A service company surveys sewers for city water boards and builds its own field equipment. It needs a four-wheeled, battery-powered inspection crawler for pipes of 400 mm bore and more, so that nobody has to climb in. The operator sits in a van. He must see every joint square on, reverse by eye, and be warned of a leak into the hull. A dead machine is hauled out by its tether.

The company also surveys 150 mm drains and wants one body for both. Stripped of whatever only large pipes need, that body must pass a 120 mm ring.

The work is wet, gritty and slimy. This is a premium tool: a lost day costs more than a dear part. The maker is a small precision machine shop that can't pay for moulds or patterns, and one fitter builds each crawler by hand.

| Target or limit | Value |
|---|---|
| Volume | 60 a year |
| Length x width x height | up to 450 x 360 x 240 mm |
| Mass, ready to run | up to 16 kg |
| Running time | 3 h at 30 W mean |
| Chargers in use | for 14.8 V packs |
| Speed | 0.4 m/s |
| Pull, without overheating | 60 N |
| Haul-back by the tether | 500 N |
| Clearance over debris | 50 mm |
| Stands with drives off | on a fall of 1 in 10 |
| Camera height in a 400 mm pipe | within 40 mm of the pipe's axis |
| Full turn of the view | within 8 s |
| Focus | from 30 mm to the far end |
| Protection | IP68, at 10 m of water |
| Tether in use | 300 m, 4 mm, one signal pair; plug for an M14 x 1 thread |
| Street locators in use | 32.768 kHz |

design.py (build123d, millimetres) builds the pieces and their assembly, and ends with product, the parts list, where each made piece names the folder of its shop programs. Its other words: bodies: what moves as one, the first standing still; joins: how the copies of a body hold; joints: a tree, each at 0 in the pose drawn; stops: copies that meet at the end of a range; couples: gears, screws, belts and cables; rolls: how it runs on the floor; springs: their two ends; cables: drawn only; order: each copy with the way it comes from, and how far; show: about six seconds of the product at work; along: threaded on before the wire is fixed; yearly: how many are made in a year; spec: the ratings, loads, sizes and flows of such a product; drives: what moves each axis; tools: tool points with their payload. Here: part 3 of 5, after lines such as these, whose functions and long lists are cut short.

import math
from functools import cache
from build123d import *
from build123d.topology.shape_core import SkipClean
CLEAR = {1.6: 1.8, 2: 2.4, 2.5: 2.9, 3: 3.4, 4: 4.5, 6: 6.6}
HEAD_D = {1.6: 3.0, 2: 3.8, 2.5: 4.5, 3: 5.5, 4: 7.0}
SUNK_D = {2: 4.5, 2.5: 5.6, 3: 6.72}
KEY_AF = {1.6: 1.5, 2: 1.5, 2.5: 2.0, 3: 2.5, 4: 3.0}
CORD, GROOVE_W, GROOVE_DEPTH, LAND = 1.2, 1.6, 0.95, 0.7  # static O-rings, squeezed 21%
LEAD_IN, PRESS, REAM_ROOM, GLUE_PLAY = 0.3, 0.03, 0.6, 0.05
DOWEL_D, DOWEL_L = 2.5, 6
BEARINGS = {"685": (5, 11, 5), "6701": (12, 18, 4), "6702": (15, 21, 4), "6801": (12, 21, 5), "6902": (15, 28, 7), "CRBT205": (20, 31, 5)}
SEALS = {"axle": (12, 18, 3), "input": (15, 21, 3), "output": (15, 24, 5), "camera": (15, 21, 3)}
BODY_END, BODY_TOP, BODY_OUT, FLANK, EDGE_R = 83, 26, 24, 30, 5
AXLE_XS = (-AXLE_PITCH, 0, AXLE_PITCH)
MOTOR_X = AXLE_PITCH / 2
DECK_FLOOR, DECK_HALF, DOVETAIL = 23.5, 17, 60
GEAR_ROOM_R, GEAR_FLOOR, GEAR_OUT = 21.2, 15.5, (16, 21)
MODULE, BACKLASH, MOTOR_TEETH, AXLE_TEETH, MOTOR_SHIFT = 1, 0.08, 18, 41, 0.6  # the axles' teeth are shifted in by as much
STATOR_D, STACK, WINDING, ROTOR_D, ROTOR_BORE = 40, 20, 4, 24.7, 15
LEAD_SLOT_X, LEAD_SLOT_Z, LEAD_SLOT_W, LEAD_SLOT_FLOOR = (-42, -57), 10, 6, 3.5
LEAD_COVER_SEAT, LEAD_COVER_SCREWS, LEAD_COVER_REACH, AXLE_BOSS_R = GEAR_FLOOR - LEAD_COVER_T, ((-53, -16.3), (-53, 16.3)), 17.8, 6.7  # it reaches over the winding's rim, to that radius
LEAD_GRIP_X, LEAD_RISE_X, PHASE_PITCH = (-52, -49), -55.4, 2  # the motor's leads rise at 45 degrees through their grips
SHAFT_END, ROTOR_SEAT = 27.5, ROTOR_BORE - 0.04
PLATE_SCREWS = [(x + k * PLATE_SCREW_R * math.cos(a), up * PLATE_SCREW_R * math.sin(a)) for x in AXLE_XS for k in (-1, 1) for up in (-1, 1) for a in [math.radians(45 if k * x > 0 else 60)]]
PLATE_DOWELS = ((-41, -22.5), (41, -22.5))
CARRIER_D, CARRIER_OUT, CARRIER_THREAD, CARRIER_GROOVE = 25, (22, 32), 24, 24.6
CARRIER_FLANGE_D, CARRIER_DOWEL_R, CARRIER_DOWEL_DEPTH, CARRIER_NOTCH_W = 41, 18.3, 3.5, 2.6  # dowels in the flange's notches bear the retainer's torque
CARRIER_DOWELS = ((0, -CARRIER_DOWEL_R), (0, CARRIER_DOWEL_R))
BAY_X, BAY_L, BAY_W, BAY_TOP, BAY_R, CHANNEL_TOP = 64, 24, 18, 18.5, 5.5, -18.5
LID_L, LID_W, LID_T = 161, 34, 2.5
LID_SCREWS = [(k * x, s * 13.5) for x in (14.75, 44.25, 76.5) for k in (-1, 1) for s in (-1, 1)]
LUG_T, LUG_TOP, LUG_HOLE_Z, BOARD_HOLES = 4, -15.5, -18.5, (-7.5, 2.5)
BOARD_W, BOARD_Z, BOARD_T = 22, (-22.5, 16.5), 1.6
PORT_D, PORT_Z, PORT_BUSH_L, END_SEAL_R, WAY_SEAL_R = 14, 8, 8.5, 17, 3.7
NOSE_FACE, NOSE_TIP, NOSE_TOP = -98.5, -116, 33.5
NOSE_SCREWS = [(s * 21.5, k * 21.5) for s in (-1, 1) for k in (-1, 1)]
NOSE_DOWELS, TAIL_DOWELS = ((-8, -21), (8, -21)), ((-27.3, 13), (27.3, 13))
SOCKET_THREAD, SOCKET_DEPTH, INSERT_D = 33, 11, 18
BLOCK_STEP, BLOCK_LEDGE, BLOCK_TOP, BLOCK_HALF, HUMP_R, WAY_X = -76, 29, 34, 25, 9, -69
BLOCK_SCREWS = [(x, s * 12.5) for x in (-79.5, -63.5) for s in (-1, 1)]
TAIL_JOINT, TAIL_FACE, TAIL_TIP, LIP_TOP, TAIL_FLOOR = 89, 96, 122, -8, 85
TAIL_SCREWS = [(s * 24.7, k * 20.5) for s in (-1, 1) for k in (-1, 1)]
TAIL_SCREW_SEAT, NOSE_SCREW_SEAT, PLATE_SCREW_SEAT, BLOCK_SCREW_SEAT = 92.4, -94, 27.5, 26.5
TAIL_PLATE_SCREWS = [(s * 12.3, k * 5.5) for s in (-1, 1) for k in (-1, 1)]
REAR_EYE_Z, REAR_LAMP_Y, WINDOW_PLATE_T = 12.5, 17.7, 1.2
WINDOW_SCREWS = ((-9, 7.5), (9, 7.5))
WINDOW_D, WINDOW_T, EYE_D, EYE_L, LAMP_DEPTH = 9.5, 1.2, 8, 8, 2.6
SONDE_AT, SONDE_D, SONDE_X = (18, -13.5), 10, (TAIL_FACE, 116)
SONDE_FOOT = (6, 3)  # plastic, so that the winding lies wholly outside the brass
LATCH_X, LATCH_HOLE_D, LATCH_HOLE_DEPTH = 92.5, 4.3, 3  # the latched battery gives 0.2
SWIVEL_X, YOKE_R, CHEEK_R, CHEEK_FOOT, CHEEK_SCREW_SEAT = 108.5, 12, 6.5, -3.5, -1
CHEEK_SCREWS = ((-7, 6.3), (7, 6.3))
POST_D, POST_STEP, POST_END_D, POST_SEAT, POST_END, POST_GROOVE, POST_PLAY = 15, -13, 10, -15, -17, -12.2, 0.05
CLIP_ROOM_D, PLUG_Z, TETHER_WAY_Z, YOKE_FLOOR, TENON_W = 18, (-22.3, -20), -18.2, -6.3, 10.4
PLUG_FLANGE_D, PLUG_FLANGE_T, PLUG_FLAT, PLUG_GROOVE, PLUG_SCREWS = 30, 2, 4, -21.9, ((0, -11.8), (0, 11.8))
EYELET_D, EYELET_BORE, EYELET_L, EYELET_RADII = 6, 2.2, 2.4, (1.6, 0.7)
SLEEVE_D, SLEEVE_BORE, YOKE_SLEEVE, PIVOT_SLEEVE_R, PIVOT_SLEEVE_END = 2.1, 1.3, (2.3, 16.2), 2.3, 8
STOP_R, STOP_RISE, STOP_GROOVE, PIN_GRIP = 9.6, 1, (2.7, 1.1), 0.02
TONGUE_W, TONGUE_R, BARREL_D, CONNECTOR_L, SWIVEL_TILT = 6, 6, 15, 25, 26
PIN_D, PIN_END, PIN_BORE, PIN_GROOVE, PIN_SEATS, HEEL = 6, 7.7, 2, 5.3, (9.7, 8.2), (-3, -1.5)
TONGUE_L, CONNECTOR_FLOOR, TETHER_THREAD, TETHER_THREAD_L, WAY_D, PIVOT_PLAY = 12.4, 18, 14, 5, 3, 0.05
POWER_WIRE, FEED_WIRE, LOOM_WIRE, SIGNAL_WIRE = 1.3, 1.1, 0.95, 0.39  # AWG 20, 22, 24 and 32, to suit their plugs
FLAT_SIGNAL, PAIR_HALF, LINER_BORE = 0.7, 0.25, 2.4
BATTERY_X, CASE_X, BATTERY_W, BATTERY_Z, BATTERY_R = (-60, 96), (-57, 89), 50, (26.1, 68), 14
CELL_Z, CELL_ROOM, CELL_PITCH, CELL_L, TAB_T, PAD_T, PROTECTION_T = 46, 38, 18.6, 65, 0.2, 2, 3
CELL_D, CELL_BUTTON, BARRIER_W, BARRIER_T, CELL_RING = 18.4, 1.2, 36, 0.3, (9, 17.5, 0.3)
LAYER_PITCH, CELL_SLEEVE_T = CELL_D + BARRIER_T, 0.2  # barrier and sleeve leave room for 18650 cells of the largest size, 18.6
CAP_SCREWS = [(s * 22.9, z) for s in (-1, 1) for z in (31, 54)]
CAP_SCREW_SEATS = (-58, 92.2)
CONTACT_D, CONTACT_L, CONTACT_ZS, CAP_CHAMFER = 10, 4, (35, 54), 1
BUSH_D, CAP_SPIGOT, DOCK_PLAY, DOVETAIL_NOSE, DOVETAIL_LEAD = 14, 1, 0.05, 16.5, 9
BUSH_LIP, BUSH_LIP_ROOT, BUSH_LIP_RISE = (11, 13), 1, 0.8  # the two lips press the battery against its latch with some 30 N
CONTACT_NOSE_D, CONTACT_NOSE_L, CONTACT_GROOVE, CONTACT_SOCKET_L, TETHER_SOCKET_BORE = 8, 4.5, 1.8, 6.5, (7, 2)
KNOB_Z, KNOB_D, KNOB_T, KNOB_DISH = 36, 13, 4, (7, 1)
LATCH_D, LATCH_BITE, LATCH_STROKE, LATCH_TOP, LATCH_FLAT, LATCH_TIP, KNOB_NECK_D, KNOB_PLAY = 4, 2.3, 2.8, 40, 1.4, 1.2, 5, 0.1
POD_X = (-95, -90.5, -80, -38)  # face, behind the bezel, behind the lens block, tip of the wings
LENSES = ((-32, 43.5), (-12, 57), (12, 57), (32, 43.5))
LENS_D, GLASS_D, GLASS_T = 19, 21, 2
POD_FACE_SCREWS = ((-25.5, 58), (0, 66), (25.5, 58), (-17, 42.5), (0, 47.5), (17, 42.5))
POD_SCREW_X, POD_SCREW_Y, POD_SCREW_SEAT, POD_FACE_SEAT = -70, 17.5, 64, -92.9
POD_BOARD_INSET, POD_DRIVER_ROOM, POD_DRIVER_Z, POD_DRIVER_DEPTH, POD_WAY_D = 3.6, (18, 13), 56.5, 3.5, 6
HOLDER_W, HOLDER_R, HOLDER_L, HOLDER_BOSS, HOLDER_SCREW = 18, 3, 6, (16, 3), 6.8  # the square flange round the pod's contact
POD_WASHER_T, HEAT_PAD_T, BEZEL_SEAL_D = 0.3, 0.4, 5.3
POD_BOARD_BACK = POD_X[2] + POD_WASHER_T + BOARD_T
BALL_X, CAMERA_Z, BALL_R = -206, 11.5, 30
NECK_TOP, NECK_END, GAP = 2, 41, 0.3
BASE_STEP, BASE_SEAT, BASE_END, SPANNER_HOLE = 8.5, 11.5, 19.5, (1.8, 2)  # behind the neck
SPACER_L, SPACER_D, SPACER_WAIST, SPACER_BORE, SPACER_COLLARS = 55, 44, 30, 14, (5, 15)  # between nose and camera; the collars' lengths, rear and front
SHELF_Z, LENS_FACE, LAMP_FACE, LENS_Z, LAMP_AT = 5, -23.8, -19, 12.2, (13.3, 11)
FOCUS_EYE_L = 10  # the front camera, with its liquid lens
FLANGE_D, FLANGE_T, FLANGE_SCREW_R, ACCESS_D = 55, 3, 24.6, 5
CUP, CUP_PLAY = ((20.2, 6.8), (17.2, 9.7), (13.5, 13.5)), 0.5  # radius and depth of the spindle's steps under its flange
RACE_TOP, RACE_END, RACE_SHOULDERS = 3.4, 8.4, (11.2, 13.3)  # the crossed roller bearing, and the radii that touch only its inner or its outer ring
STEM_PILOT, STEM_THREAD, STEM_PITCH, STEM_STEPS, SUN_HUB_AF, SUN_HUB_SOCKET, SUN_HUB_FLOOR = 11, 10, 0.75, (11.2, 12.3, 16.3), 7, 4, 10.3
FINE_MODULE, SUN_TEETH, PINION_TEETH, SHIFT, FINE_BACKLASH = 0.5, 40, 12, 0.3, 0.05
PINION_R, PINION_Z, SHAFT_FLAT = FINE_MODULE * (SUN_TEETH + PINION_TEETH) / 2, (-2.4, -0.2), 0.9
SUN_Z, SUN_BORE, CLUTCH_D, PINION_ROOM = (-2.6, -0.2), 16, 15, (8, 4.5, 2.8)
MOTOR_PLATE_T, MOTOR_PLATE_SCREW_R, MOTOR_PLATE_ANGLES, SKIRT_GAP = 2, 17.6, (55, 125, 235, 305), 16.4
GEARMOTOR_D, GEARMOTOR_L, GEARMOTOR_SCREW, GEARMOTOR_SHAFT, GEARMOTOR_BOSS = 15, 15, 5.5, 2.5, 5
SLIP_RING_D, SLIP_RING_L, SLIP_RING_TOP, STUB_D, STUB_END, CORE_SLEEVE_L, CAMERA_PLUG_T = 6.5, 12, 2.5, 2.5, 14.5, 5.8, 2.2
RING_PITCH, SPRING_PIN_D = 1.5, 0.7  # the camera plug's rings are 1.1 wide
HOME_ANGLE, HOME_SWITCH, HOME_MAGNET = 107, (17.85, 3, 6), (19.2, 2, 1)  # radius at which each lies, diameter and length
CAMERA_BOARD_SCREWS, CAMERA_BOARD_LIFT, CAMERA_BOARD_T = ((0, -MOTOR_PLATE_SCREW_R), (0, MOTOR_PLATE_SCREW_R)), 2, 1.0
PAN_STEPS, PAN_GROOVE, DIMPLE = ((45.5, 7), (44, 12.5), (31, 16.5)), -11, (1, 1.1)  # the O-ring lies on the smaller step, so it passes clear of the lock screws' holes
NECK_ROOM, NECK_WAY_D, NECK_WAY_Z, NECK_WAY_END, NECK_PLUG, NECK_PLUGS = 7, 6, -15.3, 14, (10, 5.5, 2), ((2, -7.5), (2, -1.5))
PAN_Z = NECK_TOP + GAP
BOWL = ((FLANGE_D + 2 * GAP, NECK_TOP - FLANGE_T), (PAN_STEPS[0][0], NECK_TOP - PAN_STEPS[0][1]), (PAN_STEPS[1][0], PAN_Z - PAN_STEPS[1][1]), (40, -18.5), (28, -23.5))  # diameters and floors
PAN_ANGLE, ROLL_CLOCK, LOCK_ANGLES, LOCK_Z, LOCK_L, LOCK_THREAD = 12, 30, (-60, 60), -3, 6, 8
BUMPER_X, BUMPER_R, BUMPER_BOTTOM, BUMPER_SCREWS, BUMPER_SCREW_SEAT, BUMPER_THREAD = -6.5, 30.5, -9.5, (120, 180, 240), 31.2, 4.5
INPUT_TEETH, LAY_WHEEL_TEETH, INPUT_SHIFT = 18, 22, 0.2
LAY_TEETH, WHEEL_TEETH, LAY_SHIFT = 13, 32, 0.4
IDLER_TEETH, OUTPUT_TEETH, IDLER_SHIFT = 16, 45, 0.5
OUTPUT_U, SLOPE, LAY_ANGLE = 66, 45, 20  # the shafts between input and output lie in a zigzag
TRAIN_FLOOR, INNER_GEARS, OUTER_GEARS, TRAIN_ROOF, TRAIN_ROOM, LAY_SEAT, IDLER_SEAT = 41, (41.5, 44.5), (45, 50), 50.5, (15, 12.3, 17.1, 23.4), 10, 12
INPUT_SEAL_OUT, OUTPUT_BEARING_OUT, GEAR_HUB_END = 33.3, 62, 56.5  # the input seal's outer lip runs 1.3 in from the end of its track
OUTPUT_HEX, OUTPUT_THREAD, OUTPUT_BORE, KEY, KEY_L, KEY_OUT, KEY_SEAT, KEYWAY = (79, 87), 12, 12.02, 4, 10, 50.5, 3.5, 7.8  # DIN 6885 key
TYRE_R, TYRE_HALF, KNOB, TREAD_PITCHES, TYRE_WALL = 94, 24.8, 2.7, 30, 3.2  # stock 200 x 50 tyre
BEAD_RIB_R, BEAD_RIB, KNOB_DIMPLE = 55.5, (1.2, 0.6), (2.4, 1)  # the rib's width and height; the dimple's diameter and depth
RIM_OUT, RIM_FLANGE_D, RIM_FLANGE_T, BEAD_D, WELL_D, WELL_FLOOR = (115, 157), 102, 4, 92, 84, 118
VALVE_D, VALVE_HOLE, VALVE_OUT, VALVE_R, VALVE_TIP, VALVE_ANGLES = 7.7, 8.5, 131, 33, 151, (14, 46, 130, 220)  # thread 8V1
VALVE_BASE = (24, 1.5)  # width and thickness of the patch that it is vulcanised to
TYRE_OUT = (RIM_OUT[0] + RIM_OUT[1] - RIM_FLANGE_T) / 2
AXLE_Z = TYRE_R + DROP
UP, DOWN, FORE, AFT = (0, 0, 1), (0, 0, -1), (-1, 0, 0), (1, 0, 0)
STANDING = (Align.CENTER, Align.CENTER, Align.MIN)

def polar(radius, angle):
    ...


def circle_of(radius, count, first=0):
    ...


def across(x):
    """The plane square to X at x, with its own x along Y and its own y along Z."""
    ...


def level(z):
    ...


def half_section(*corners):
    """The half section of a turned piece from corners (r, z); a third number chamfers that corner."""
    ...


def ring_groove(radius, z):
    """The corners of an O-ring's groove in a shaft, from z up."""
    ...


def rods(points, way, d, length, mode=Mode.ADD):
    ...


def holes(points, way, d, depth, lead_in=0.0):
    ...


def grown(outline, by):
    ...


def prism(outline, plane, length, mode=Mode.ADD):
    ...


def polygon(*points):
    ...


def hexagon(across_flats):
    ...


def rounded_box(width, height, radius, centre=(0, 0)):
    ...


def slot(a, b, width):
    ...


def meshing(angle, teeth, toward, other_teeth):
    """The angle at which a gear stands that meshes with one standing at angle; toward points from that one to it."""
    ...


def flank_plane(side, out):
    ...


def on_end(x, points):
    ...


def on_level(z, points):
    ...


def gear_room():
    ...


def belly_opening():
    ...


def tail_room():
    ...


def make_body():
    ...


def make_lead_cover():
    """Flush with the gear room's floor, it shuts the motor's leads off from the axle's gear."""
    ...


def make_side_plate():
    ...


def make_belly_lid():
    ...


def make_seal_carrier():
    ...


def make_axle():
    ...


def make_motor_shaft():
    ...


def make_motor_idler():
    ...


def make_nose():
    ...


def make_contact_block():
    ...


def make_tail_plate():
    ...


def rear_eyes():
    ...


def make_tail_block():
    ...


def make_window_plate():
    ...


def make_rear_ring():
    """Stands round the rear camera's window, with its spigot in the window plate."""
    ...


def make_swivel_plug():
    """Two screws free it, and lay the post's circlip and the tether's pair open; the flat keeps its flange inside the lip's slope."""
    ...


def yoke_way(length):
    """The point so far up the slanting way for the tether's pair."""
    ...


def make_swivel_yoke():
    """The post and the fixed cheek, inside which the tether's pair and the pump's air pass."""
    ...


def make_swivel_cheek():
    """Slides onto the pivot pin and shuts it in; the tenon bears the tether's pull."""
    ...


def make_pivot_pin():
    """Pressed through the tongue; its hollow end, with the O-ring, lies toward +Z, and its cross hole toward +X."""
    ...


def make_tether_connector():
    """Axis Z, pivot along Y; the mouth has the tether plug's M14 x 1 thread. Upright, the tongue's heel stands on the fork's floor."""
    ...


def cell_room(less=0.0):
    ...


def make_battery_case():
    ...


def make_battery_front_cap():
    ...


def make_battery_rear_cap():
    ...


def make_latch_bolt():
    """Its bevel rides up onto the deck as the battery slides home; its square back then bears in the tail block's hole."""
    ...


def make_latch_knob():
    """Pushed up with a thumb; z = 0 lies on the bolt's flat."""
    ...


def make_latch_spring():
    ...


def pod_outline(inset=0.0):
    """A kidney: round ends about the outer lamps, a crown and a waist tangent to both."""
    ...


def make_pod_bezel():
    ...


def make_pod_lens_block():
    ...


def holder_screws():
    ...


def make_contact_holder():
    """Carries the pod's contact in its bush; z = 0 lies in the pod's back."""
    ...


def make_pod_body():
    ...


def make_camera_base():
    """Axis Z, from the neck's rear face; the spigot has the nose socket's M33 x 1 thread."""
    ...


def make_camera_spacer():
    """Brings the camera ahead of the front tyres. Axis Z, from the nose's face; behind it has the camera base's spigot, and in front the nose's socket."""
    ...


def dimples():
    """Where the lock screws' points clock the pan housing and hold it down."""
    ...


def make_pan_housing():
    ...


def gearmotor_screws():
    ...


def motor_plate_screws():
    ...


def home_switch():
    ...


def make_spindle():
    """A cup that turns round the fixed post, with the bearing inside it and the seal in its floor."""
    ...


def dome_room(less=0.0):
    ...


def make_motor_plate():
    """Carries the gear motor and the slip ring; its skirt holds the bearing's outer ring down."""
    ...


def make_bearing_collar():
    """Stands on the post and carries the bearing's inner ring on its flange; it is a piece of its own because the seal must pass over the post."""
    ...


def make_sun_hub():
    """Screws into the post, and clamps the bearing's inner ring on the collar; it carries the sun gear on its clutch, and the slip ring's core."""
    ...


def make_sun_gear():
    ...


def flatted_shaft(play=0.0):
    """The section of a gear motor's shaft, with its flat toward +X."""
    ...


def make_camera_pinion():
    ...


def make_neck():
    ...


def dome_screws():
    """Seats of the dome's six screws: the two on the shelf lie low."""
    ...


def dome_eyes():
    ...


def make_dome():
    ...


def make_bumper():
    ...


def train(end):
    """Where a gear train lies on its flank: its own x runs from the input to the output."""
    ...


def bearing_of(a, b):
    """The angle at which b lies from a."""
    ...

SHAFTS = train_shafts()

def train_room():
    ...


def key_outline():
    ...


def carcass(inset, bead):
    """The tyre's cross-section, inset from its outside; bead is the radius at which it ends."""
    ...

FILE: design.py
def make_tyre():
    centre, step = TYRE_R - KNOB - TYRE_HALF, 360 / TREAD_PITCHES

    def tread(pitches, lean, flip):
        """The place that touches the casing there: x runs round the tyre, y across it."""
        normal = Vector(math.cos(math.radians(lean)), 0, math.sin(math.radians(lean)))
        return Rot(flip, 0, 0) * Rot(0, 0, pitches * step) * Plane(Vector(centre, 0, 0) + normal * TYRE_HALF, x_dir=(0, 1, 0), z_dir=normal).location

    def knob(points, shrink):
        foot, top = ([(x * k, y * k, z) for x, y in points] for k, z in ((1, -1.2), (shrink, KNOB - 0.2)))
        return Solid(Shell([polygon(*foot), polygon(*top), *(polygon(foot[k - 1], foot[k], top[k], top[k - 1]) for k in range(len(points)))]))

    diamond = knob([(-6, 0), (0, -5.2), (6, 0), (0, 5.2)], 0.68)
    star = knob([(-5.5, -4), (5.5, -4), (1.8, 0.5), (1.2, 4.5), (-1.2, 4.5), (-1.8, 0.5)], 0.72)
    block = knob([(-3.3, -4), (3.3, -4), (3.9, 5), (-3.9, 5)], 0.68)
    notch = Solid.extrude(polygon((-8.4, 9.5, -6), (-1.5, 3.6, -6), (7, 5.2, -6), (4.5, 9.5, -6)), (0, 0, 10))
    # One pitch of the tread: a zigzag rib, and three rows of knobs on each side of it
    with BuildPart() as pitch:
        with BuildSketch(Plane.XZ):
            with Locations((centre, 0)):
                Circle(TYRE_HALF + KNOB)
                Circle(TYRE_HALF - 1, mode=Mode.SUBTRACT)
                Rectangle(40, 16, align=(Align.MIN, Align.CENTER), mode=Mode.INTERSECT)
        revolve(axis=Axis.Z, revolution_arc=step)
        add([tread(k + 0.25, 0, flip) * notch for k in (-1, 0, 1) for flip in (0, 180)], mode=Mode.SUBTRACT)
        revolve(carcass(0, BEAD_D / 2) - carcass(TYRE_WALL, BEAD_D / 2 - 1), Axis.Z, step)
        rows = ((0.25, 27, diamond), (0.75, 47, star), (0.25, 68, block))
        add([tread(k + phase, lean, flip) * shape for phase, lean, shape in rows for k in (-1, 0, 1) for flip in (0, 180)])
        with Locations(*[tread(0.25, rows[0][1], flip) * out(KNOB) for flip in (0, 180)]):
            Cylinder(KNOB_DIMPLE[0] / 2, 2 * KNOB_DIMPLE[1], mode=Mode.SUBTRACT)
        with BuildSketch(Plane.XZ):
            with Locations(*[(BEAD_RIB_R, side * math.sqrt(TYRE_HALF**2 - (BEAD_RIB_R - centre)**2)) for side in (-1, 1)]):
                Rectangle(BEAD_RIB[0], 2 * BEAD_RIB[1])
        revolve(axis=Axis.Z, revolution_arc=step)
        prism(polygon((0, 0), (2 * TYRE_R, 0), polar(2 * TYRE_R, step)), level(-40), 80, Mode.INTERSECT)
    with BuildPart() as part, SkipClean():
        add(pitch.solid().fuse(*[pitch.solid().rotate(Axis.Z, k * step) for k in range(1, TREAD_PITCHES)], glue=True, tol=1e-4), clean=False)
    return part.part


def make_inner_tube():
    """The valve's base bridges the rim's slot."""
    (width, thick), inside, valve = VALVE_BASE, BEAD_D / 2 + 1, VALVE_OUT - TYRE_OUT
    arc = math.degrees(width / inside)
    with BuildPart() as part:
        revolve(carcass(TYRE_WALL, BEAD_D / 2), Axis.Z)
        revolve(carcass(TYRE_WALL + 1, inside), Axis.Z, mode=Mode.SUBTRACT)
        revolve(Rot(0, 0, -arc / 2) * half_section((inside - 0.5, valve - width / 2), (inside + thick, valve - width / 2), (inside + thick, valve + width / 2), (inside - 0.5, valve + width / 2)), Axis.Z, arc)
        holes([(BEAD_D / 2 - 1, 0, valve)], AFT, 3, 3 + thick)
        holes([(inside, 0, valve)], FORE, VALVE_D, 2)
    return part.part


def make_valve():
    with BuildPart() as part:
        with BuildLine(Plane.XZ) as path:
            FilletPolyline((BEAD_D / 2 + 1, VALVE_OUT), (VALVE_R, VALVE_OUT), (VALVE_R, VALVE_TIP), radius=5)
        with BuildSketch(path.line ^ 0):
            Circle(VALVE_D / 2)
            Circle(1.5, mode=Mode.SUBTRACT)
        sweep()
    return part.part


def make_valve_cap():
    with BuildPart() as part:
        revolve(half_section((VALVE_D / 2, -7), (5, -7), (5, 2, 1), (2, 2), (2, 0.6), (0, 0.6), (0, 0), (VALVE_D / 2, 0)), Axis.Z)
    return part.part


# ---------------------------------------------------------------- Circuit boards, bare
def make_bay_board():
    with BuildPart() as part:
        prism(rounded_box(BOARD_W, BOARD_Z[1] - BOARD_Z[0], 1, (0, sum(BOARD_Z) / 2)), level(0), BOARD_T)
        holes([(x, LUG_HOLE_Z, 0) for x in BOARD_HOLES], UP, 2.2, BOARD_T)
    return part.part


def make_drive_board():
    return make_bay_board()


def make_main_board():
    return make_bay_board()


def make_tail_board():
    return make_bay_board()


def make_lamp_board():
    with BuildPart() as part:
        prism(pod_outline(POD_BOARD_INSET), level(0), BOARD_T)
        holes(on_level(0, POD_FACE_SCREWS), UP, 2.2, BOARD_T)
    return part.part


def make_camera_board():
    with BuildPart() as part:
        with BuildSketch():
            add(dome_room(0.8))
            add(slot((0, 0), (30, 0), SLIP_RING_D + 0.5), mode=Mode.SUBTRACT)
            add(slot((PINION_R, 0), (30, 0), GEARMOTOR_D + 1), mode=Mode.SUBTRACT)
        extrude(amount=CAMERA_BOARD_T)
        holes(on_level(0, CAMERA_BOARD_SCREWS), UP, 2.2, CAMERA_BOARD_T)
    return part.part


# ---------------------------------------------------------------- Bought parts
def make_tube(bore, outside, length, start=0.0):
    with BuildPart() as part:
        rods([(0, 0, start)], UP, outside, length)
        if bore:
            holes([(0, 0, start)], UP, bore, length)
    return part.part


@cache
def make_cap_screw(size, length):
    head = HEAD_D[size] / 2
    with BuildPart() as part:
        revolve(half_section((0, -length), (size / 2, -length, 0.12 * size), (size / 2, 0), (head, 0), (head, size, 0.1 * size), (0, size)), Axis.Z)
        prism(hexagon(KEY_AF[size]), level(size), -0.55 * size, Mode.SUBTRACT)
    return part.part


@cache
def make_sunk_screw(size, length):
    head = SUNK_D[size] / 2
    with BuildPart() as part:
        revolve(half_section((0, -length), (size / 2, -length, 0.1 * size), (size / 2, size / 2 - head), (head, 0), (0, 0)), Axis.Z)
        prism(hexagon(0.62 * size), level(0), -0.44 * size, Mode.SUBTRACT)
    return part.part


def make_set_screw():
    """z = 0 lies at the apex of its cone point."""
    with BuildPart() as part:
        revolve(half_section((0, 0.125), (0.125, 0.125), (1.25, 1.25), (1.25, LOCK_L + 0.125), (0, LOCK_L + 0.125)), Axis.Z)
        prism(hexagon(1.3), level(LOCK_L + 0.125), -2, Mode.SUBTRACT)
    return part.part


@cache
def make_inner_ring(number):
    bore, outside, width = BEARINGS[number]
    shoulder = (bore + 0.32 * (outside - bore)) / 2
    with BuildPart() as part:
        revolve(half_section((bore / 2, 0, 0.15), (shoulder, 0), (shoulder, width), (bore / 2, width, 0.15)), Axis.Z)
    return part.part


@cache
def make_outer_ring(number):
    bore, outside, width = BEARINGS[number]
    shoulder = (bore + 0.37 * (outside - bore)) / 2
    with BuildPart() as part:
        revolve(half_section((shoulder, 0), (outside / 2, 0, 0.15), (outside / 2, width, 0.15), (shoulder, width)), Axis.Z)
    return part.part


@cache
def make_lip_seal(name):
    """Two opposed lips: one holds the water out, the other the air in."""
    bore, outside, width = SEALS[name]
    lip, case, middle = bore / 2, outside / 2, width / 2
    half = [(case, 0), (case - 0.9, 0), (case - 0.9, middle - 0.4), (lip + 1.3, middle - 0.4), (lip + 1, 0.3), (lip + 0.3, 0.3), (lip - 0.1, 0.9), (lip + 0.4, middle - 0.1)]
    with BuildPart() as part:
        revolve(half_section(*half, *((r, width - z) for r, z in reversed(half))), Axis.Z)
    return part.part


@cache
def make_o_ring(bore):
    with BuildPart() as part:
        Torus((bore + CORD) / 2, CORD / 2)
    return part.part


def make_laid_o_ring(opening):
    """An O-ring as it lies in the groove round an opening."""
    path = grown(opening, LAND + GROOVE_W / 2).outer_wire()
    with BuildPart() as part:
        with BuildSketch(path ^ 0):
            Circle(CORD / 2)
        sweep(path=path)
    return part.part


def make_circlip(groove, outside, thick, lug):
    with BuildPart() as part:
        add(make_tube(groove, outside, thick))
        rods([(groove / 2 + lug / 2 - 0.4, s * (lug / 2 + 0.4), 0) for s in (-1, 1)], UP, lug - 0.4, thick)
        holes([(groove / 2 + lug / 2 - 0.4, s * (lug / 2 + 0.4), 0) for s in (-1, 1)], UP, 1.2, thick)
        holes([(0, 0, 0)], UP, groove, thick)
        with Locations((groove / 2, 0, 0)):
            Box(groove, 1, thick, align=STANDING, mode=Mode.SUBTRACT)
    return part.part


def make_key():
    with BuildPart() as part:
        prism(key_outline(), across(KEY_SEAT), KEY)
    return part.part


def make_stator():
    bore, half = ROTOR_D / 2 + 0.4, STACK / 2
    with BuildPart() as part:
        revolve(half_section((bore, -half), (bore + 0.5, -half), (bore + 0.5, -half - WINDING, 1), (18.2, -half - WINDING, 1), (18.2, -half), (STATOR_D / 2, -half), (STATOR_D / 2, half),
                             (18.2, half), (18.2, half + WINDING, 1), (bore + 0.5, half + WINDING, 1), (bore + 0.5, half), (bore, half)), Axis.Z)
    return part.part


def make_gearmotor_case():
    """Its mounting face is at z = 0, and the shaft leaves downward."""
    with BuildPart() as part:
        revolve(half_section((GEARMOTOR_SHAFT / 2 + 0.02, 2), (GEARMOTOR_SHAFT / 2 + 0.02, -1.5), (GEARMOTOR_BOSS / 2, -1.5), (GEARMOTOR_BOSS / 2, 0), (GEARMOTOR_D / 2, 0), (GEARMOTOR_D / 2, GEARMOTOR_L, 0.6), (0, GEARMOTOR_L), (0, 2)), Axis.Z)
        holes([(0, s * GEARMOTOR_SCREW, 0) for s in (-1, 1)], UP, 1.6, 3)
    return part.part


def make_gearmotor_shaft():
    z0, z1 = PINION_Z
    with BuildPart() as part:
        rods([(0, 0, z1)], UP, GEARMOTOR_SHAFT, MOTOR_PLATE_T + 2 - z1)
        prism(flatted_shaft(), level(z0), z1 - z0)
    return part.part


def make_clutch_ring():
    """A strip with waves pressed into it, which spring against the gear's bore."""
    (z0, z1), strip, wave = SUN_Z, CLUTCH_D / 2 + 0.15, 0.8
    with BuildPart() as part:
        rods([(0, 0, z0)], UP, 2 * strip, z1 - z0)
        rods(on_level(z0 + LEAD_IN, circle_of((SUN_BORE + 2 * PRESS) / 2 - wave, 16)), UP, 2 * wave, z1 - z0 - 2 * LEAD_IN)
        holes([(0, 0, z0)], UP, CLUTCH_D - PRESS, z1 - z0)
    return part.part


def make_neck_plug():
    with BuildPart() as part:
        Box(*NECK_PLUG, align=STANDING)
    return part.part


def make_slip_ring_body():
    with BuildPart() as part:
        rods([(0, 0, SLIP_RING_TOP)], DOWN, SLIP_RING_D, SLIP_RING_L)
        holes([(0, 0, SLIP_RING_TOP - 2)], DOWN, STUB_D + 0.06, SLIP_RING_L - 2)
    return part.part

def make_contact_plug():
    """The O-ring on its nose seals in the socket's bore, wherever the latch lets the battery stand."""
    body, nose = (CONTACT_D - GLUE_PLAY) / 2, (CONTACT_NOSE_D - DOCK_PLAY) / 2
    with BuildPart() as part:
        revolve(half_section((0, -CONTACT_L), (body, -CONTACT_L), (body, 0), (nose, 0), *ring_groove(nose, CONTACT_GROOVE), (nose, CONTACT_NOSE_L, LEAD_IN), (0, CONTACT_NOSE_L)), Axis.Z)
    return part.part


def make_contact_socket(bore, depth, length):
    body = (CONTACT_D - GLUE_PLAY) / 2
    with BuildPart() as part:
        revolve(half_section((bore / 2, 0, 0.5), (body, 0), (body, length), (0, length), (0, depth), (bore / 2, depth)), Axis.Z)
    return part.part


def make_contact_bush():
    """Its lip seals on the battery's cap and is drawn free; z = 0 lies in the dock's face."""
    bore, outside, (inner, outer) = CONTACT_D / 2, (BUSH_D - GLUE_PLAY) / 2, (d / 2 for d in BUSH_LIP)
    with BuildPart() as part:
        revolve(half_section(
            (bore, -CONTACT_L), (outside, -CONTACT_L), (outside, -BUSH_LIP_ROOT), (outer, -BUSH_LIP_ROOT), (outer, BUSH_LIP_RISE, 0.3), (inner, BUSH_LIP_RISE, 0.3), (inner, -BUSH_LIP_ROOT), (bore, -BUSH_LIP_ROOT)), Axis.Z)
    return part.part


def make_eyelet():
    """Bell-mouthed, and the same all round, so that the swivel's swing draws the pair over no edge."""
    with BuildPart() as part:
        add(make_tube(EYELET_BORE, EYELET_D + PRESS, EYELET_L))
        for end, radius in zip((0, -1), EYELET_RADII):
            fillet(part.faces().sort_by(Axis.Z)[end].inner_wires()[0].edges(), radius)
    return part.part


def make_pivot_sleeve():
    """From the mouth of the pivot pin, round the corner into the connector."""
    with BuildPart() as part:
        with BuildLine(Plane.XZ) as path:
            FilletPolyline((0, PIN_END + 0.2), (0, 0), (PIVOT_SLEEVE_END, 0), radius=PIVOT_SLEEVE_R)
        with BuildSketch(path.line ^ 0):
            Circle(SLEEVE_D / 2)
            Circle(SLEEVE_BORE / 2, mode=Mode.SUBTRACT)
        sweep()
    return part.part


def make_lead_grip(d, *asides):
    """A slit sponge that fills a lead slot: it holds the leads, and keeps their slack in the bay and the gears' dust out of it."""
    with BuildPart() as part:
        with Locations((sum(LEAD_GRIP_X) / 2, 0, LEAD_SLOT_FLOOR)):
            Box(LEAD_GRIP_X[1] - LEAD_GRIP_X[0], LEAD_SLOT_W, LEAD_COVER_SEAT - LEAD_SLOT_FLOOR, align=STANDING)
        holes([(LEAD_RISE_X, aside, LUG_T / 2 + BOARD_T + 1) for aside in asides], (1, 0, 1), d, 15)
    return part.part


def make_camera_socket():
    """Spring pins that bear on the rings of the camera's plug."""
    with BuildPart() as part:
        rods([(0, 0, 0)], UP, INSERT_D - GLUE_PLAY, 4.2)
        rods([(*polar(RING_PITCH * k, 144 * k), 4.2) for k in range(6)], UP, SPRING_PIN_D, SOCKET_DEPTH + 2 - (BASE_END - BASE_SEAT) - 4.2)
    return part.part


def make_eye_module(length):
    """Camera module with its lens; z = 0 lies against the window."""
    with BuildPart() as part:
        revolve(half_section((0, -length), (EYE_D / 2, -length), (EYE_D / 2, 0), (2.8, 0), (1.6, -0.8), (0, -0.8)), Axis.Z)
    return part.part


def make_led():
    """An emitter on its round metal-core carrier."""
    with BuildPart() as part:
        rods([(0, 0, 0)], UP, EYE_D, 1)
        with Locations((0, 0, 1)):
            Box(3.5, 3.5, 0.5, align=STANDING)
            Sphere(1.4, arc_size1=0, align=STANDING)
    return part.part


def make_optic():
    """Collimator; z = 0 lies against the glass, and the emitter sits in the hollow at its narrow end."""
    depth = POD_X[2] + POD_WASHER_T - POD_X[1] - GLASS_T
    with BuildPart() as part:
        revolve(half_section((0, 0), (LENS_D / 2 - 0.05, 0), (LENS_D / 2 - 0.05, -1.5), (7.5, -4.5), (4.2, -depth), (3.2, -depth), (3.2, 3.5 - depth), (0, 3.5 - depth)), Axis.Z)
    return part.part


def make_sonde():
    with BuildPart() as part:
        rods([(0, 0, 0)], UP, SONDE_D, SONDE_X[1] - SONDE_X[0])
        fillet(part.edges().sort_by(Axis.Z)[-1], 3)
        rods([(0, 0, 0)], DOWN, *SONDE_FOOT)
    return part.part


def make_heat_pad():
    with BuildPart() as part:
        prism(pod_outline(POD_BOARD_INSET).cut(rounded_box(*POD_DRIVER_ROOM, 3.5, (0, POD_DRIVER_Z))), across(POD_BOARD_BACK), HEAT_PAD_T)
        holes(on_end(POD_BOARD_BACK, POD_FACE_SCREWS), AFT, CLEAR[2], HEAT_PAD_T)
    return part.part


def make_cell():
    with BuildPart() as part:
        revolve(half_section((0, 0), (CELL_D / 2, 0, 0.4), (CELL_D / 2, CELL_L - CELL_BUTTON, 0.4), (3.3, CELL_L - CELL_BUTTON), (3.3, CELL_L), (0, CELL_L)), Axis.Z)
    return part.part


def make_cell_barrier():
    """Parts the two layers, whose cans lie up to three cells apart in the series; all cells are bonded to it."""
    with BuildPart() as part:
        with Locations((TAB_T, 0, CELL_Z)):
            Box(2 * CELL_L + TAB_T, BARRIER_W, BARRIER_T, align=(Align.MIN, Align.CENTER, Align.CENTER))
    return part.part


def make_cell_tab():
    with BuildPart() as part:
        Box(CELL_PITCH + 8, 8, TAB_T, align=STANDING)
    return part.part


def make_cell_link():
    """Joins the rear ends of all four cells, so that both columns share the pack's middle tap."""
    with BuildPart() as part:
        prism(rounded_box(CELL_PITCH + 8, CELL_PITCH + 8, 4, (0, CELL_Z)), across(0), TAB_T)
    return part.part


def make_cell_sleeve():
    with BuildPart() as part:
        prism(cell_room(0.05).cut(cell_room(0.05 + CELL_SLEEVE_T)), across(0), 2 * CELL_L + 3 * TAB_T)
    return part.part


def make_cell_pad():
    with BuildPart() as part:
        prism(cell_room(0.05), across(0), PAD_T)
        holes([(0, 0, CELL_Z + k * LAYER_PITCH / 2) for k in (-1, 0, 1)], AFT, 4, PAD_T)
    return part.part


def make_cell_buffer():
    """Keeps the pack off the front cap, round the sockets and their wires."""
    with BuildPart() as part:
        prism(cell_room(0.05).cut(slot(*((0, z) for z in CONTACT_ZS), CONTACT_D + 1)), across(CASE_X[0] + CAP_SPIGOT), PACK_FRONT - PAD_T - PROTECTION_T - CASE_X[0] - CAP_SPIGOT)
    return part.part


def make_protection_board():
    with BuildPart() as part:
        prism(rounded_box(32, 34, 7, (0, CELL_Z)), across(0), -PROTECTION_T)
    return part.part


# ---------------------------------------------------------------- Where things lie
def facing(point, way, x_dir=None):
    """The place whose z points along way."""
    return Plane(origin=point, z_dir=way, x_dir=x_dir).location


def out(z):
    return Pos(0, 0, z)


def turn(angle):
    return Rot(0, 0, angle)


TRACTOR = out(AXLE_Z)
SIDES = [TRACTOR * flank_plane(side, 0).location for side in (-1, 1)]  # left, right
TRAINS = [side * train(end) for side in SIDES for end in (-1, 1)]  # left front, left rear, right rear, right front
CORNERS = ["left front", "left rear", "right rear", "right front"]
BALL = TRACTOR * Pos(BALL_X, 0, CAMERA_Z)
SPACER = TRACTOR * facing((NOSE_FACE, 0, CAMERA_Z), FORE)
CAMERA_FACES = [SPACER, SPACER * out(SPACER_L)]  # of the nose and of the spacer
ROLL = BALL * facing((NECK_END, 0, 0), FORE, (0, *polar(1, ROLL_CLOCK - 90)))
DOME = BALL * turn(PAN_ANGLE)
PAN, PAN_HOUSING = DOME * out(PAN_Z), BALL * out(PAN_Z)
CAMERA_JOINTS = [ROLL, PAN]
PINIONS = [p * Pos(PINION_R, 0) * turn(meshing(0, SUN_TEETH, 0, PINION_TEETH)) for p in CAMERA_JOINTS]
SWIVEL = TRACTOR * Pos(SWIVEL_X, 0, 0)
CONNECTOR = SWIVEL * Rot(0, 90 - SWIVEL_TILT, 0)
PIVOT = CONNECTOR * facing((0, 0, 0), (0, -1, 0), UP)
LATCH = TRACTOR * Pos(LATCH_X, 0, 0)
FLIP = Rot(180, 0, 0)
SEATED = GROOVE_DEPTH - CORD / 2  # how far an O-ring's centre lies under the face

# The gears stand in mesh, from the motor's pinion on
AXLE_ANGLES = [meshing(0, MOTOR_TEETH, toward, AXLE_TEETH) for toward in (180, 0)]
IDLER_ANGLE = meshing(AXLE_ANGLES[1], AXLE_TEETH, 0, MOTOR_TEETH)
AXLE_ANGLES.append(meshing(IDLER_ANGLE, MOTOR_TEETH, 0, AXLE_TEETH))


def train_angles(end, valve):
    """The four shafts of one train, with the wheel's valve as near to that angle as the teeth allow."""
    heading = -90 + end * (90 - SLOPE)
    first = AXLE_ANGLES[1 + end] - heading
    lay = meshing(first, INPUT_TEETH, LAY_ANGLE, LAY_WHEEL_TEETH)
    idler = meshing(lay, LAY_TEETH, bearing_of(*SHAFTS[1:3]), WHEEL_TEETH)
    output, pitch = meshing(idler, IDLER_TEETH, bearing_of(*SHAFTS[2:]), OUTPUT_TEETH), 360 / OUTPUT_TEETH
    return first, lay, idler, output + pitch * round((valve - heading - output) / pitch)


TRAIN_ANGLES = [train_angles(end, valve) for end, valve in zip((-1, 1, -1, 1), VALVE_ANGLES)]
AXLES = [side * Pos(x, 0) * turn(angle) for side in SIDES for x, angle in zip(AXLE_XS, AXLE_ANGLES)]
CARRIERS = [side * Pos(x, 0) for side in SIDES for x in AXLE_XS]
MOTORS = [side * Pos(-MOTOR_X, 0) for side in SIDES]
MOTOR_IDLERS = [side * Pos(MOTOR_X, 0) * turn(IDLER_ANGLE) for side in SIDES]
INPUTS, LAYS, IDLERS, WHEELS = ([place * Pos(shaft) * turn(angles[k]) for place, angles in zip(TRAINS, TRAIN_ANGLES)] for k, shaft in enumerate(SHAFTS))
BAY_BOARDS = [side * Pos(x, 0, LUG_T / 2) for x in (-BAY_X, BAY_X) for side in SIDES]  # left drive, right drive, tail, main
CAMERA_BOARD = PAN * out(MOTOR_PLATE_T + CAMERA_BOARD_LIFT)
LAMP_BOARD = TRACTOR * facing((POD_BOARD_BACK, 0, 0), FORE, (0, -1, 0))
PACK_FRONT = CASE_X[1] - PAD_T - 2 * CELL_L - 3 * TAB_T
CELLS = [TRACTOR * facing((PACK_FRONT + TAB_T + row * (CELL_L + TAB_T) + CELL_L * (up > 0), s * CELL_PITCH / 2, CELL_Z + up * LAYER_PITCH / 2), (-up, 0, 0)) for row in (0, 1) for up in (-1, 1) for s in (-1, 1)]
CONTACTS = [TRACTOR * facing((BATTERY_X[0], 0, z), AFT, (0, 1, 0)) for z in CONTACT_ZS]
REAR_WINDOW_X = TAIL_FACE - WINDOW_PLATE_T - WINDOW_T
WINDOWS = [DOME * facing((x + LEAD_IN + WINDOW_T, y, z), FORE) for x, y, z in dome_eyes()] + [TRACTOR * facing(p, AFT) for p in on_end(REAR_WINDOW_X, rear_eyes())]
BEARING_PLACES = {
    "685": [*(p * out(GEAR_FLOOR - 5) for p in AXLES), *(p * out(z) for p in MOTORS for z in (SHAFT_END - 5, -SHAFT_END)), *(p * out(GEAR_OUT[0]) for p in MOTOR_IDLERS),
            *(p * out(TRAIN_ROOF) for p in INPUTS), *(p * out(z) for shafts in (IDLERS, LAYS) for z in (TRAIN_FLOOR - 5, TRAIN_ROOF) for p in shafts)],
    "6701": [p * out(CARRIER_OUT[0]) for p in AXLES],
    "6702": [p * out(TRAIN_FLOOR - 4) for p in INPUTS],
    "6801": [p * out(TRAIN_FLOOR - 5) for p in WHEELS],
    "6902": [p * out(OUTPUT_BEARING_OUT) for p in WHEELS],
    "CRBT205": [p * out(-RACE_END) for p in CAMERA_JOINTS],
}
O_RING_BORES = {"Carrier O-ring": 23.1, "End O-ring": 35.8, "Block O-ring": 9.2, "Socket O-ring": 36.4, "Spindle O-ring": 43.4, "Pan housing O-ring": 42.1, "Post O-ring": 13.1, "Pivot O-ring": 4.1, "Retainer O-ring": 29.7, "Bezel O-ring": 2.5,
                "Contact O-ring": 6, "Holder O-ring": 9.2, "Plug O-ring": 16}
OPENINGS = {"Flank O-ring": gear_room, "Lid O-ring": belly_opening, "Tail O-ring": tail_room, "Battery O-ring": lambda: cell_room(0.1), "Pod O-ring": lambda: pod_outline(POD_BOARD_INSET - 0.2), "Cover O-ring": train_room}


def at(places, shape):
    return [place * shape for place in places]


def heads(frame, points, way):
    """Places of screws whose heads point along way."""
    return [frame * facing(point, way) for point in points]


def ring(name):
    return make_o_ring(O_RING_BORES[name])


def laid(name):
    return make_laid_o_ring(OPENINGS[name]())


if __name__ == "__main__":
    assembly = Compound(children=[
        TRACTOR * make_body(),  # Body-1
        *at(SIDES, make_side_plate()),  # Side plate
        *at([p * out(BODY_OUT - SEATED) for p in SIDES], laid("Flank O-ring")),  # Flank O-ring
        *at([p * Pos(x, y, PLATE_SCREW_SEAT) for p in SIDES for x, y in PLATE_SCREWS], make_cap_screw(2.5, 8)),  # Plate screw
        *at([p * Pos(x, y, BODY_OUT - DOWEL_L / 2) for p in SIDES for x, y in PLATE_DOWELS], make_tube(0, DOWEL_D, DOWEL_L)),  # Plate dowel
        *at(CARRIERS, make_seal_carrier()),  # Seal carrier
        *at([p * Pos(x, y, BODY_OUT + CARRIER_DOWEL_DEPTH - DOWEL_L) for p in SIDES for x, y in CARRIER_DOWELS], make_tube(0, DOWEL_D, DOWEL_L)),  # Carrier dowel
        *at([p * out(CARRIER_GROOVE + GROOVE_W / 2) for p in AXLES], ring("Carrier O-ring")),  # Carrier O-ring
        *at([p * out(CARRIER_OUT[1] - SEALS["axle"][2] - 0.5) for p in AXLES], make_lip_seal("axle")),  # Axle seal
        *at(AXLES, make_axle()),  # Axle
        *at(MOTORS, make_stator()),  # Stator
        *at([p * Pos(0, LEAD_SLOT_Z) for p in SIDES], make_lead_grip(POWER_WIRE, -PHASE_PITCH, 0, PHASE_PITCH)),  # Phase lead grip
        *at([p * Pos(0, -LEAD_SLOT_Z) for p in SIDES], make_lead_grip(FLAT_SIGNAL, 0)),  # Hall lead grip
        *at([p * out(LEAD_COVER_SEAT) for p in SIDES], make_lead_cover()),  # Lead cover
        *at([p * Pos(x, y, GEAR_FLOOR) for p in SIDES for x, y in LEAD_COVER_SCREWS], make_sunk_screw(2, 5)),  # Lead cover screw
        *at(MOTORS, make_tube(ROTOR_BORE, ROTOR_D, STACK, -STACK / 2)),  # Rotor
        *at(MOTORS, make_motor_shaft()),  # Motor shaft
        *at(MOTOR_IDLERS, make_motor_idler()),  # Motor idler
        *at([p * out(GEAR_OUT[1]) for p in MOTOR_IDLERS], make_tube(5.1, 7, SHAFT_END - 5 - GEAR_OUT[1])),  # Idler spacer
        *at(BEARING_PLACES["685"], make_inner_ring("685")),  # Inner ring 685
        *at(BEARING_PLACES["685"], make_outer_ring("685")),  # Outer ring 685
        *at(BEARING_PLACES["6701"], make_inner_ring("6701")),  # Inner ring 6701
        *at(BEARING_PLACES["6701"], make_outer_ring("6701")),  # Outer ring 6701
        *at(BEARING_PLACES["6702"], make_inner_ring("6702")),  # Inner ring 6702
        *at(BEARING_PLACES["6702"], make_outer_ring("6702")),  # Outer ring 6702
        *at(BEARING_PLACES["6801"], make_inner_ring("6801")),  # Inner ring 6801
        *at(BEARING_PLACES["6801"], make_outer_ring("6801")),  # Outer ring 6801
        *at(BEARING_PLACES["6902"], make_inner_ring("6902")),  # Inner ring 6902
        *at(BEARING_PLACES["6902"], make_outer_ring("6902")),  # Outer ring 6902
        *at(BEARING_PLACES["CRBT205"], make_inner_ring("CRBT205")),  # Inner ring CRBT205
        *at(BEARING_PLACES["CRBT205"], make_outer_ring("CRBT205")),  # Outer ring CRBT205
        TRACTOR * make_belly_lid(),  # Belly lid-1
        TRACTOR * out(LID_T - BODY_TOP + SEATED) * laid("Lid O-ring"),  # Lid O-ring-1
        *at(heads(TRACTOR, on_level(-BODY_TOP, LID_SCREWS), DOWN), make_sunk_screw(2.5, 8)),  # Lid screw
        *at(BAY_BOARDS[:2], make_drive_board()),  # Drive board
        BAY_BOARDS[2] * make_tail_board(),  # Tail board-1
        BAY_BOARDS[3] * make_main_board(),  # Main board-1
        *at([p * Pos(x, LUG_HOLE_Z, BOARD_T) for p in BAY_BOARDS for x in BOARD_HOLES], make_cap_screw(2, 5)),  # Board screw
        *at([TRACTOR * across(side * (BODY_END - SEATED)).location for side in (-1, 1)], ring("End O-ring")),  # End O-ring
        TRACTOR * make_nose(),  # Nose-1
        *at(heads(TRACTOR, on_end(-BODY_END - DOWEL_L / 2, NOSE_DOWELS), AFT), make_tube(0, DOWEL_D, DOWEL_L)),  # Nose dowel
        *at(heads(TRACTOR, on_end(NOSE_SCREW_SEAT, NOSE_SCREWS), FORE), make_cap_screw(3, 16)),  # Nose screw
        SPACER * make_camera_spacer(),  # Camera spacer-1
        *at([p * out(-SOCKET_DEPTH - 2) for p in CAMERA_FACES], make_camera_socket()),  # Camera socket
        *at([p * out(-SEATED) for p in CAMERA_FACES], ring("Socket O-ring")),  # Socket O-ring
        TRACTOR * make_contact_block(),  # Contact block-1
        TRACTOR * Pos(WAY_X, 0, DECK_FLOOR - SEATED) * ring("Block O-ring"),  # Block O-ring-1
        *at(heads(TRACTOR, on_level(BLOCK_SCREW_SEAT, BLOCK_SCREWS), UP), make_cap_screw(2.5, 8)),  # Block screw
        *at(CONTACTS, make_contact_plug()),  # Contact plug
        *at([p * out(CONTACT_GROOVE + GROOVE_W / 2) for p in CONTACTS], ring("Contact O-ring")),  # Contact O-ring
        *at(CONTACTS, make_contact_bush()),  # Contact bush
        TRACTOR * make_tail_plate(),  # Tail plate-1
        *at(heads(TRACTOR, on_end(TAIL_FLOOR, TAIL_PLATE_SCREWS), AFT), make_sunk_screw(2.5, 8)),  # Tail plate screw
        TRACTOR * across(TAIL_JOINT - SEATED).location * laid("Tail O-ring"),  # Tail O-ring-1
        TRACTOR * make_tail_block(),  # Tail block-1
        *at(heads(TRACTOR, on_end(TAIL_JOINT - DOWEL_L / 2, TAIL_DOWELS), AFT), make_tube(0, DOWEL_D, DOWEL_L)),  # Tail dowel
        *at(heads(TRACTOR, on_end(TAIL_SCREW_SEAT, TAIL_SCREWS), AFT), make_cap_screw(3, 8)),  # Tail screw
        TRACTOR * across(TAIL_FACE - WINDOW_PLATE_T).location * make_window_plate(),  # Window plate-1
        TRACTOR * facing((TAIL_FACE, 0, REAR_EYE_Z), AFT) * make_rear_ring(),  # Rear ring-1
        *at(heads(TRACTOR, on_end(TAIL_FACE, WINDOW_SCREWS), AFT), make_cap_screw(2, 4)),  # Window screw
        *at(WINDOWS, make_tube(0, WINDOW_D, WINDOW_T)),  # Window
        WINDOWS[1] * make_eye_module(FOCUS_EYE_L),  # Focusing camera-1
        WINDOWS[4] * make_eye_module(EYE_L),  # Camera module-1
        *at([WINDOWS[k] * out(-LAMP_DEPTH) for k in (0, 2, 3, 5)], make_led()),  # LED
        TRACTOR * facing((SONDE_X[0], *SONDE_AT), AFT) * make_sonde(),  # Sonde-1
        TRACTOR * facing((TAIL_FLOOR, 0, PORT_Z), FORE) * make_tube(PORT_D - 2, PORT_D - GLUE_PLAY, PORT_BUSH_L),  # Port bush-1
        *at(heads(TRACTOR, on_end(TAIL_JOINT, [*rear_eyes()[::2], SONDE_AT]), AFT), make_tube(LINER_BORE, WAY_D + 0.1, 2)),  # Lead liner
        TRACTOR * facing((TAIL_JOINT, 0, TETHER_WAY_Z), AFT) * make_tube(LINER_BORE, WAY_D + 0.1, 11),  # Tether liner-1
        SWIVEL * Pos(0, -STOP_R, LIP_TOP + STOP_RISE - DOWEL_L) * make_tube(0, DOWEL_D, DOWEL_L),  # Yaw stop-1
        SWIVEL * make_swivel_yoke(),  # Swivel yoke-1
        SWIVEL * make_swivel_cheek(),  # Swivel cheek-1
        *at(heads(SWIVEL, on_level(CHEEK_SCREW_SEAT, CHEEK_SCREWS), UP), make_cap_screw(2, 6)),  # Cheek screw
        SWIVEL * out(POST_GROOVE + GROOVE_W / 2) * ring("Post O-ring"),  # Post O-ring-1
        SWIVEL * out(POST_SEAT - 1.05) * make_circlip(9.6, 12.8, 1, 3.3),  # Post circlip-1
        SWIVEL * out(POST_END) * make_eyelet(),  # Post eyelet-1
        SWIVEL * facing(yoke_way(YOKE_SLEEVE[0]), yoke_way(1) - yoke_way(0)) * make_tube(SLEEVE_BORE, SLEEVE_D, YOKE_SLEEVE[1] - YOKE_SLEEVE[0]),  # Yoke sleeve-1
        SWIVEL * make_swivel_plug(),  # Swivel plug-1
        SWIVEL * out(PLUG_GROOVE + GROOVE_W / 2) * ring("Plug O-ring"),  # Plug O-ring-1
        *at(heads(SWIVEL, on_level(PLUG_Z[0] - PLUG_FLANGE_T, PLUG_SCREWS), DOWN), make_sunk_screw(2, 5)),  # Plug screw
        CONNECTOR * make_tether_connector(),  # Tether connector-1
        CONNECTOR * out(CONNECTOR_L - 3) * FLIP * make_contact_socket(*TETHER_SOCKET_BORE, CONTACT_L),  # Tether socket-1
        PIVOT * out(PIN_GROOVE + GROOVE_W / 2) * ring("Pivot O-ring"),  # Pivot O-ring-1
        PIVOT * make_pivot_pin(),  # Pivot pin-1
        PIVOT * make_pivot_sleeve(),  # Pivot sleeve-1
        TRACTOR * make_battery_case(),  # Battery case-1
        TRACTOR * make_battery_front_cap(),  # Battery front cap-1
        TRACTOR * make_battery_rear_cap(),  # Battery rear cap-1
        *at([TRACTOR * across(x - side * SEATED).location for side, x in zip((-1, 1), CASE_X)], laid("Battery O-ring")),  # Battery O-ring
        *at(heads(TRACTOR, on_end(CAP_SCREW_SEATS[0], CAP_SCREWS), FORE), make_cap_screw(2, 6)),  # Front cap screw
        *at(heads(TRACTOR, on_end(CAP_SCREW_SEATS[1], CAP_SCREWS), AFT), make_cap_screw(2, 8)),  # Rear cap screw
        *at(CONTACTS, make_contact_socket(CONTACT_NOSE_D, CONTACT_NOSE_L, CONTACT_SOCKET_L)),  # Contact socket
        LATCH * make_latch_bolt(),  # Latch bolt-1
        LATCH * out(LATCH_TOP) * make_latch_spring(),  # Latch spring-1
        LATCH * facing((LATCH_FLAT, 0, KNOB_Z), AFT) * make_latch_knob(),  # Latch knob-1
        TRACTOR * facing((BATTERY_X[1] + KNOB_T - KNOB_DISH[1], 0, KNOB_Z), AFT) * make_sunk_screw(2, 8),  # Knob screw-1
        *at(CELLS, make_cell()),  # Cell
        *at(CELLS, make_tube(*CELL_RING, CELL_L - CELL_BUTTON)),  # Cell ring
        TRACTOR * Pos(PACK_FRONT, 0) * make_cell_barrier(),  # Cell barrier-1
        *at([TRACTOR * facing((PACK_FRONT + row * (CELL_L + TAB_T), 0, CELL_Z + up * LAYER_PITCH / 2), AFT, (0, 1, 0)) for row in (0, 1) for up in (-1, 1)], make_cell_tab()),  # Cell tab
        TRACTOR * Pos(PACK_FRONT + 2 * (CELL_L + TAB_T), 0) * make_cell_link(),  # Cell link-1
        TRACTOR * Pos(PACK_FRONT, 0) * make_cell_sleeve(),  # Cell sleeve-1
        *at([TRACTOR * Pos(x - PAD_T, 0) for x in (PACK_FRONT, CASE_X[1])], make_cell_pad()),  # Cell pad
        TRACTOR * Pos(PACK_FRONT - PAD_T, 0) * make_protection_board(),  # Protection board-1
        TRACTOR * make_cell_buffer(),  # Cell buffer-1
        TRACTOR * make_pod_body(),  # Pod body-1
        CONTACTS[1] * make_contact_holder(),  # Contact holder-1
        CONTACTS[1] * out(SEATED - HOLDER_L) * ring("Holder O-ring"),  # Holder O-ring-1
        *at([CONTACTS[1] * Pos(x, y, -HOLDER_BOSS[1]) for x, y in holder_screws()], make_cap_screw(1.6, 5)),  # Holder screw
        TRACTOR * make_pod_lens_block(),  # Pod lens block-1
        TRACTOR * make_pod_bezel(),  # Pod bezel-1
        LAMP_BOARD * make_lamp_board(),  # Lamp board-1
        TRACTOR * make_heat_pad(),  # Heat pad-1
        *at(heads(TRACTOR, on_end(POD_X[2], POD_FACE_SCREWS), AFT), make_tube(2.2, 5, POD_WASHER_T)),  # Board washer
        *at(heads(TRACTOR, on_end(POD_X[1] - SEATED, POD_FACE_SCREWS), AFT), ring("Bezel O-ring")),  # Bezel O-ring
        TRACTOR * across(POD_X[2] - SEATED).location * laid("Pod O-ring"),  # Pod O-ring-1
        *at(heads(TRACTOR, on_end(POD_X[1] + GLASS_T, LENSES), FORE), make_optic()),  # Optic
        *at(heads(TRACTOR, on_end(POD_X[1] + GLASS_T, LENSES), FORE), make_tube(0, GLASS_D, GLASS_T)),  # Lamp glass
        *at(heads(TRACTOR, on_end(POD_FACE_SEAT, POD_FACE_SCREWS), FORE), make_cap_screw(2, 18)),  # Bezel screw
        *at(heads(TRACTOR, [(POD_SCREW_X, s * POD_SCREW_Y, POD_SCREW_SEAT) for s in (-1, 1)], UP), make_cap_screw(4, 35)),  # Pod screw
        ROLL * make_camera_base(),  # Camera base-1
        *at([ROLL * out(-BASE_END), SPACER * out(BASE_SEAT - BASE_END)], make_tube(0, INSERT_D - GLUE_PLAY, CAMERA_PLUG_T)),  # Camera plug
        BALL * make_neck(),  # Neck-1
        *at([ROLL * Pos(x, y, -FLANGE_T) * FLIP for x, y in circle_of(FLANGE_SCREW_R, 6)], make_sunk_screw(2, 6)),  # Neck screw
        BALL * make_bumper(),  # Bumper-1
        *at([BALL * facing((*polar(BUMPER_SCREW_SEAT, a), LOCK_Z), (*polar(1, a), 0)) for a in BUMPER_SCREWS], make_cap_screw(2, 5)),  # Bumper screw
        *at([PAN_HOUSING * facing(p, (p[0], p[1], 0)) * out(-DIMPLE[1]) for p in dimples()], make_set_screw()),  # Lock screw
        *at([BALL * Pos(x, y, BOWL[-1][1]) for x, y in NECK_PLUGS], make_neck_plug()),  # Neck plug
        PAN_HOUSING * make_pan_housing(),  # Pan housing-1
        PAN * out(PAN_GROOVE + GROOVE_W / 2) * ring("Pan housing O-ring"),  # Pan housing O-ring-1

        DOME * make_dome(),  # Dome-1
        *at(heads(DOME, [p for p in dome_screws() if p[2] < SHELF_Z], UP), make_cap_screw(2, 4)),  # Shelf screw
        *at(heads(DOME, [p for p in dome_screws() if p[2] > SHELF_Z], UP), make_cap_screw(2, 12)),  # Dome screw
        CAMERA_BOARD * make_camera_board(),  # Camera board-1
        *at([PAN * Pos(x, y, MOTOR_PLATE_T) for x, y in CAMERA_BOARD_SCREWS], make_tube(2.2, 4, CAMERA_BOARD_LIFT)),  # Board spacer
        *at([CAMERA_BOARD * Pos(x, y, CAMERA_BOARD_T) for x, y in CAMERA_BOARD_SCREWS], make_cap_screw(2, 8)),  # Camera board screw
        *at(CAMERA_JOINTS, make_spindle()),  # Spindle
        *at([p * out(-SEATED) for p in CAMERA_JOINTS], ring("Spindle O-ring")),  # Spindle O-ring
        *at(CAMERA_JOINTS, make_motor_plate()),  # Motor plate
        *at([p * Pos(x, y, MOTOR_PLATE_T) for p in CAMERA_JOINTS for x, y in motor_plate_screws()], make_sunk_screw(2, 6)),  # Motor plate screw
        *at(CAMERA_JOINTS, make_bearing_collar()),  # Bearing collar
        *at(CAMERA_JOINTS, make_sun_hub()),  # Sun hub
        *at(CAMERA_JOINTS, make_clutch_ring()),  # Clutch ring
        *at([p * out(-CUP[-1][1]) for p in CAMERA_JOINTS], make_lip_seal("camera")),  # Camera seal
        *at(CAMERA_JOINTS, make_sun_gear()),  # Sun gear
        *at([p * Pos(PINION_R, 0, MOTOR_PLATE_T) for p in CAMERA_JOINTS], make_gearmotor_case()),  # Gearmotor
        *at(PINIONS, make_gearmotor_shaft()),  # Gearmotor shaft
        *at([p * Pos(x, y) * FLIP for p in CAMERA_JOINTS for x, y in gearmotor_screws()], make_cap_screw(1.6, 4)),  # Gearmotor screw
        *at(PINIONS, make_camera_pinion()),  # Camera pinion
        *at(CAMERA_JOINTS, make_slip_ring_body()),  # Slip ring body
        *at([p * out(-STUB_END) for p in CAMERA_JOINTS], make_tube(0, STUB_D, STUB_END + SLIP_RING_TOP - 2)),  # Slip ring core
        *at([p * out(-STEM_STEPS[-1]) for p in CAMERA_JOINTS], make_tube(LINER_BORE, WAY_D + 0.1, CORE_SLEEVE_L)),  # Core sleeve
        PAN_HOUSING * Pos(*polar(HOME_MAGNET[0], HOME_ANGLE), -CUP[0][1] - GAP) * FLIP * make_tube(0, *HOME_MAGNET[1:]),  # Home magnet-1
        PAN * Pos(home_switch()) * FLIP * make_tube(0, *HOME_SWITCH[1:]),  # Home switch-1
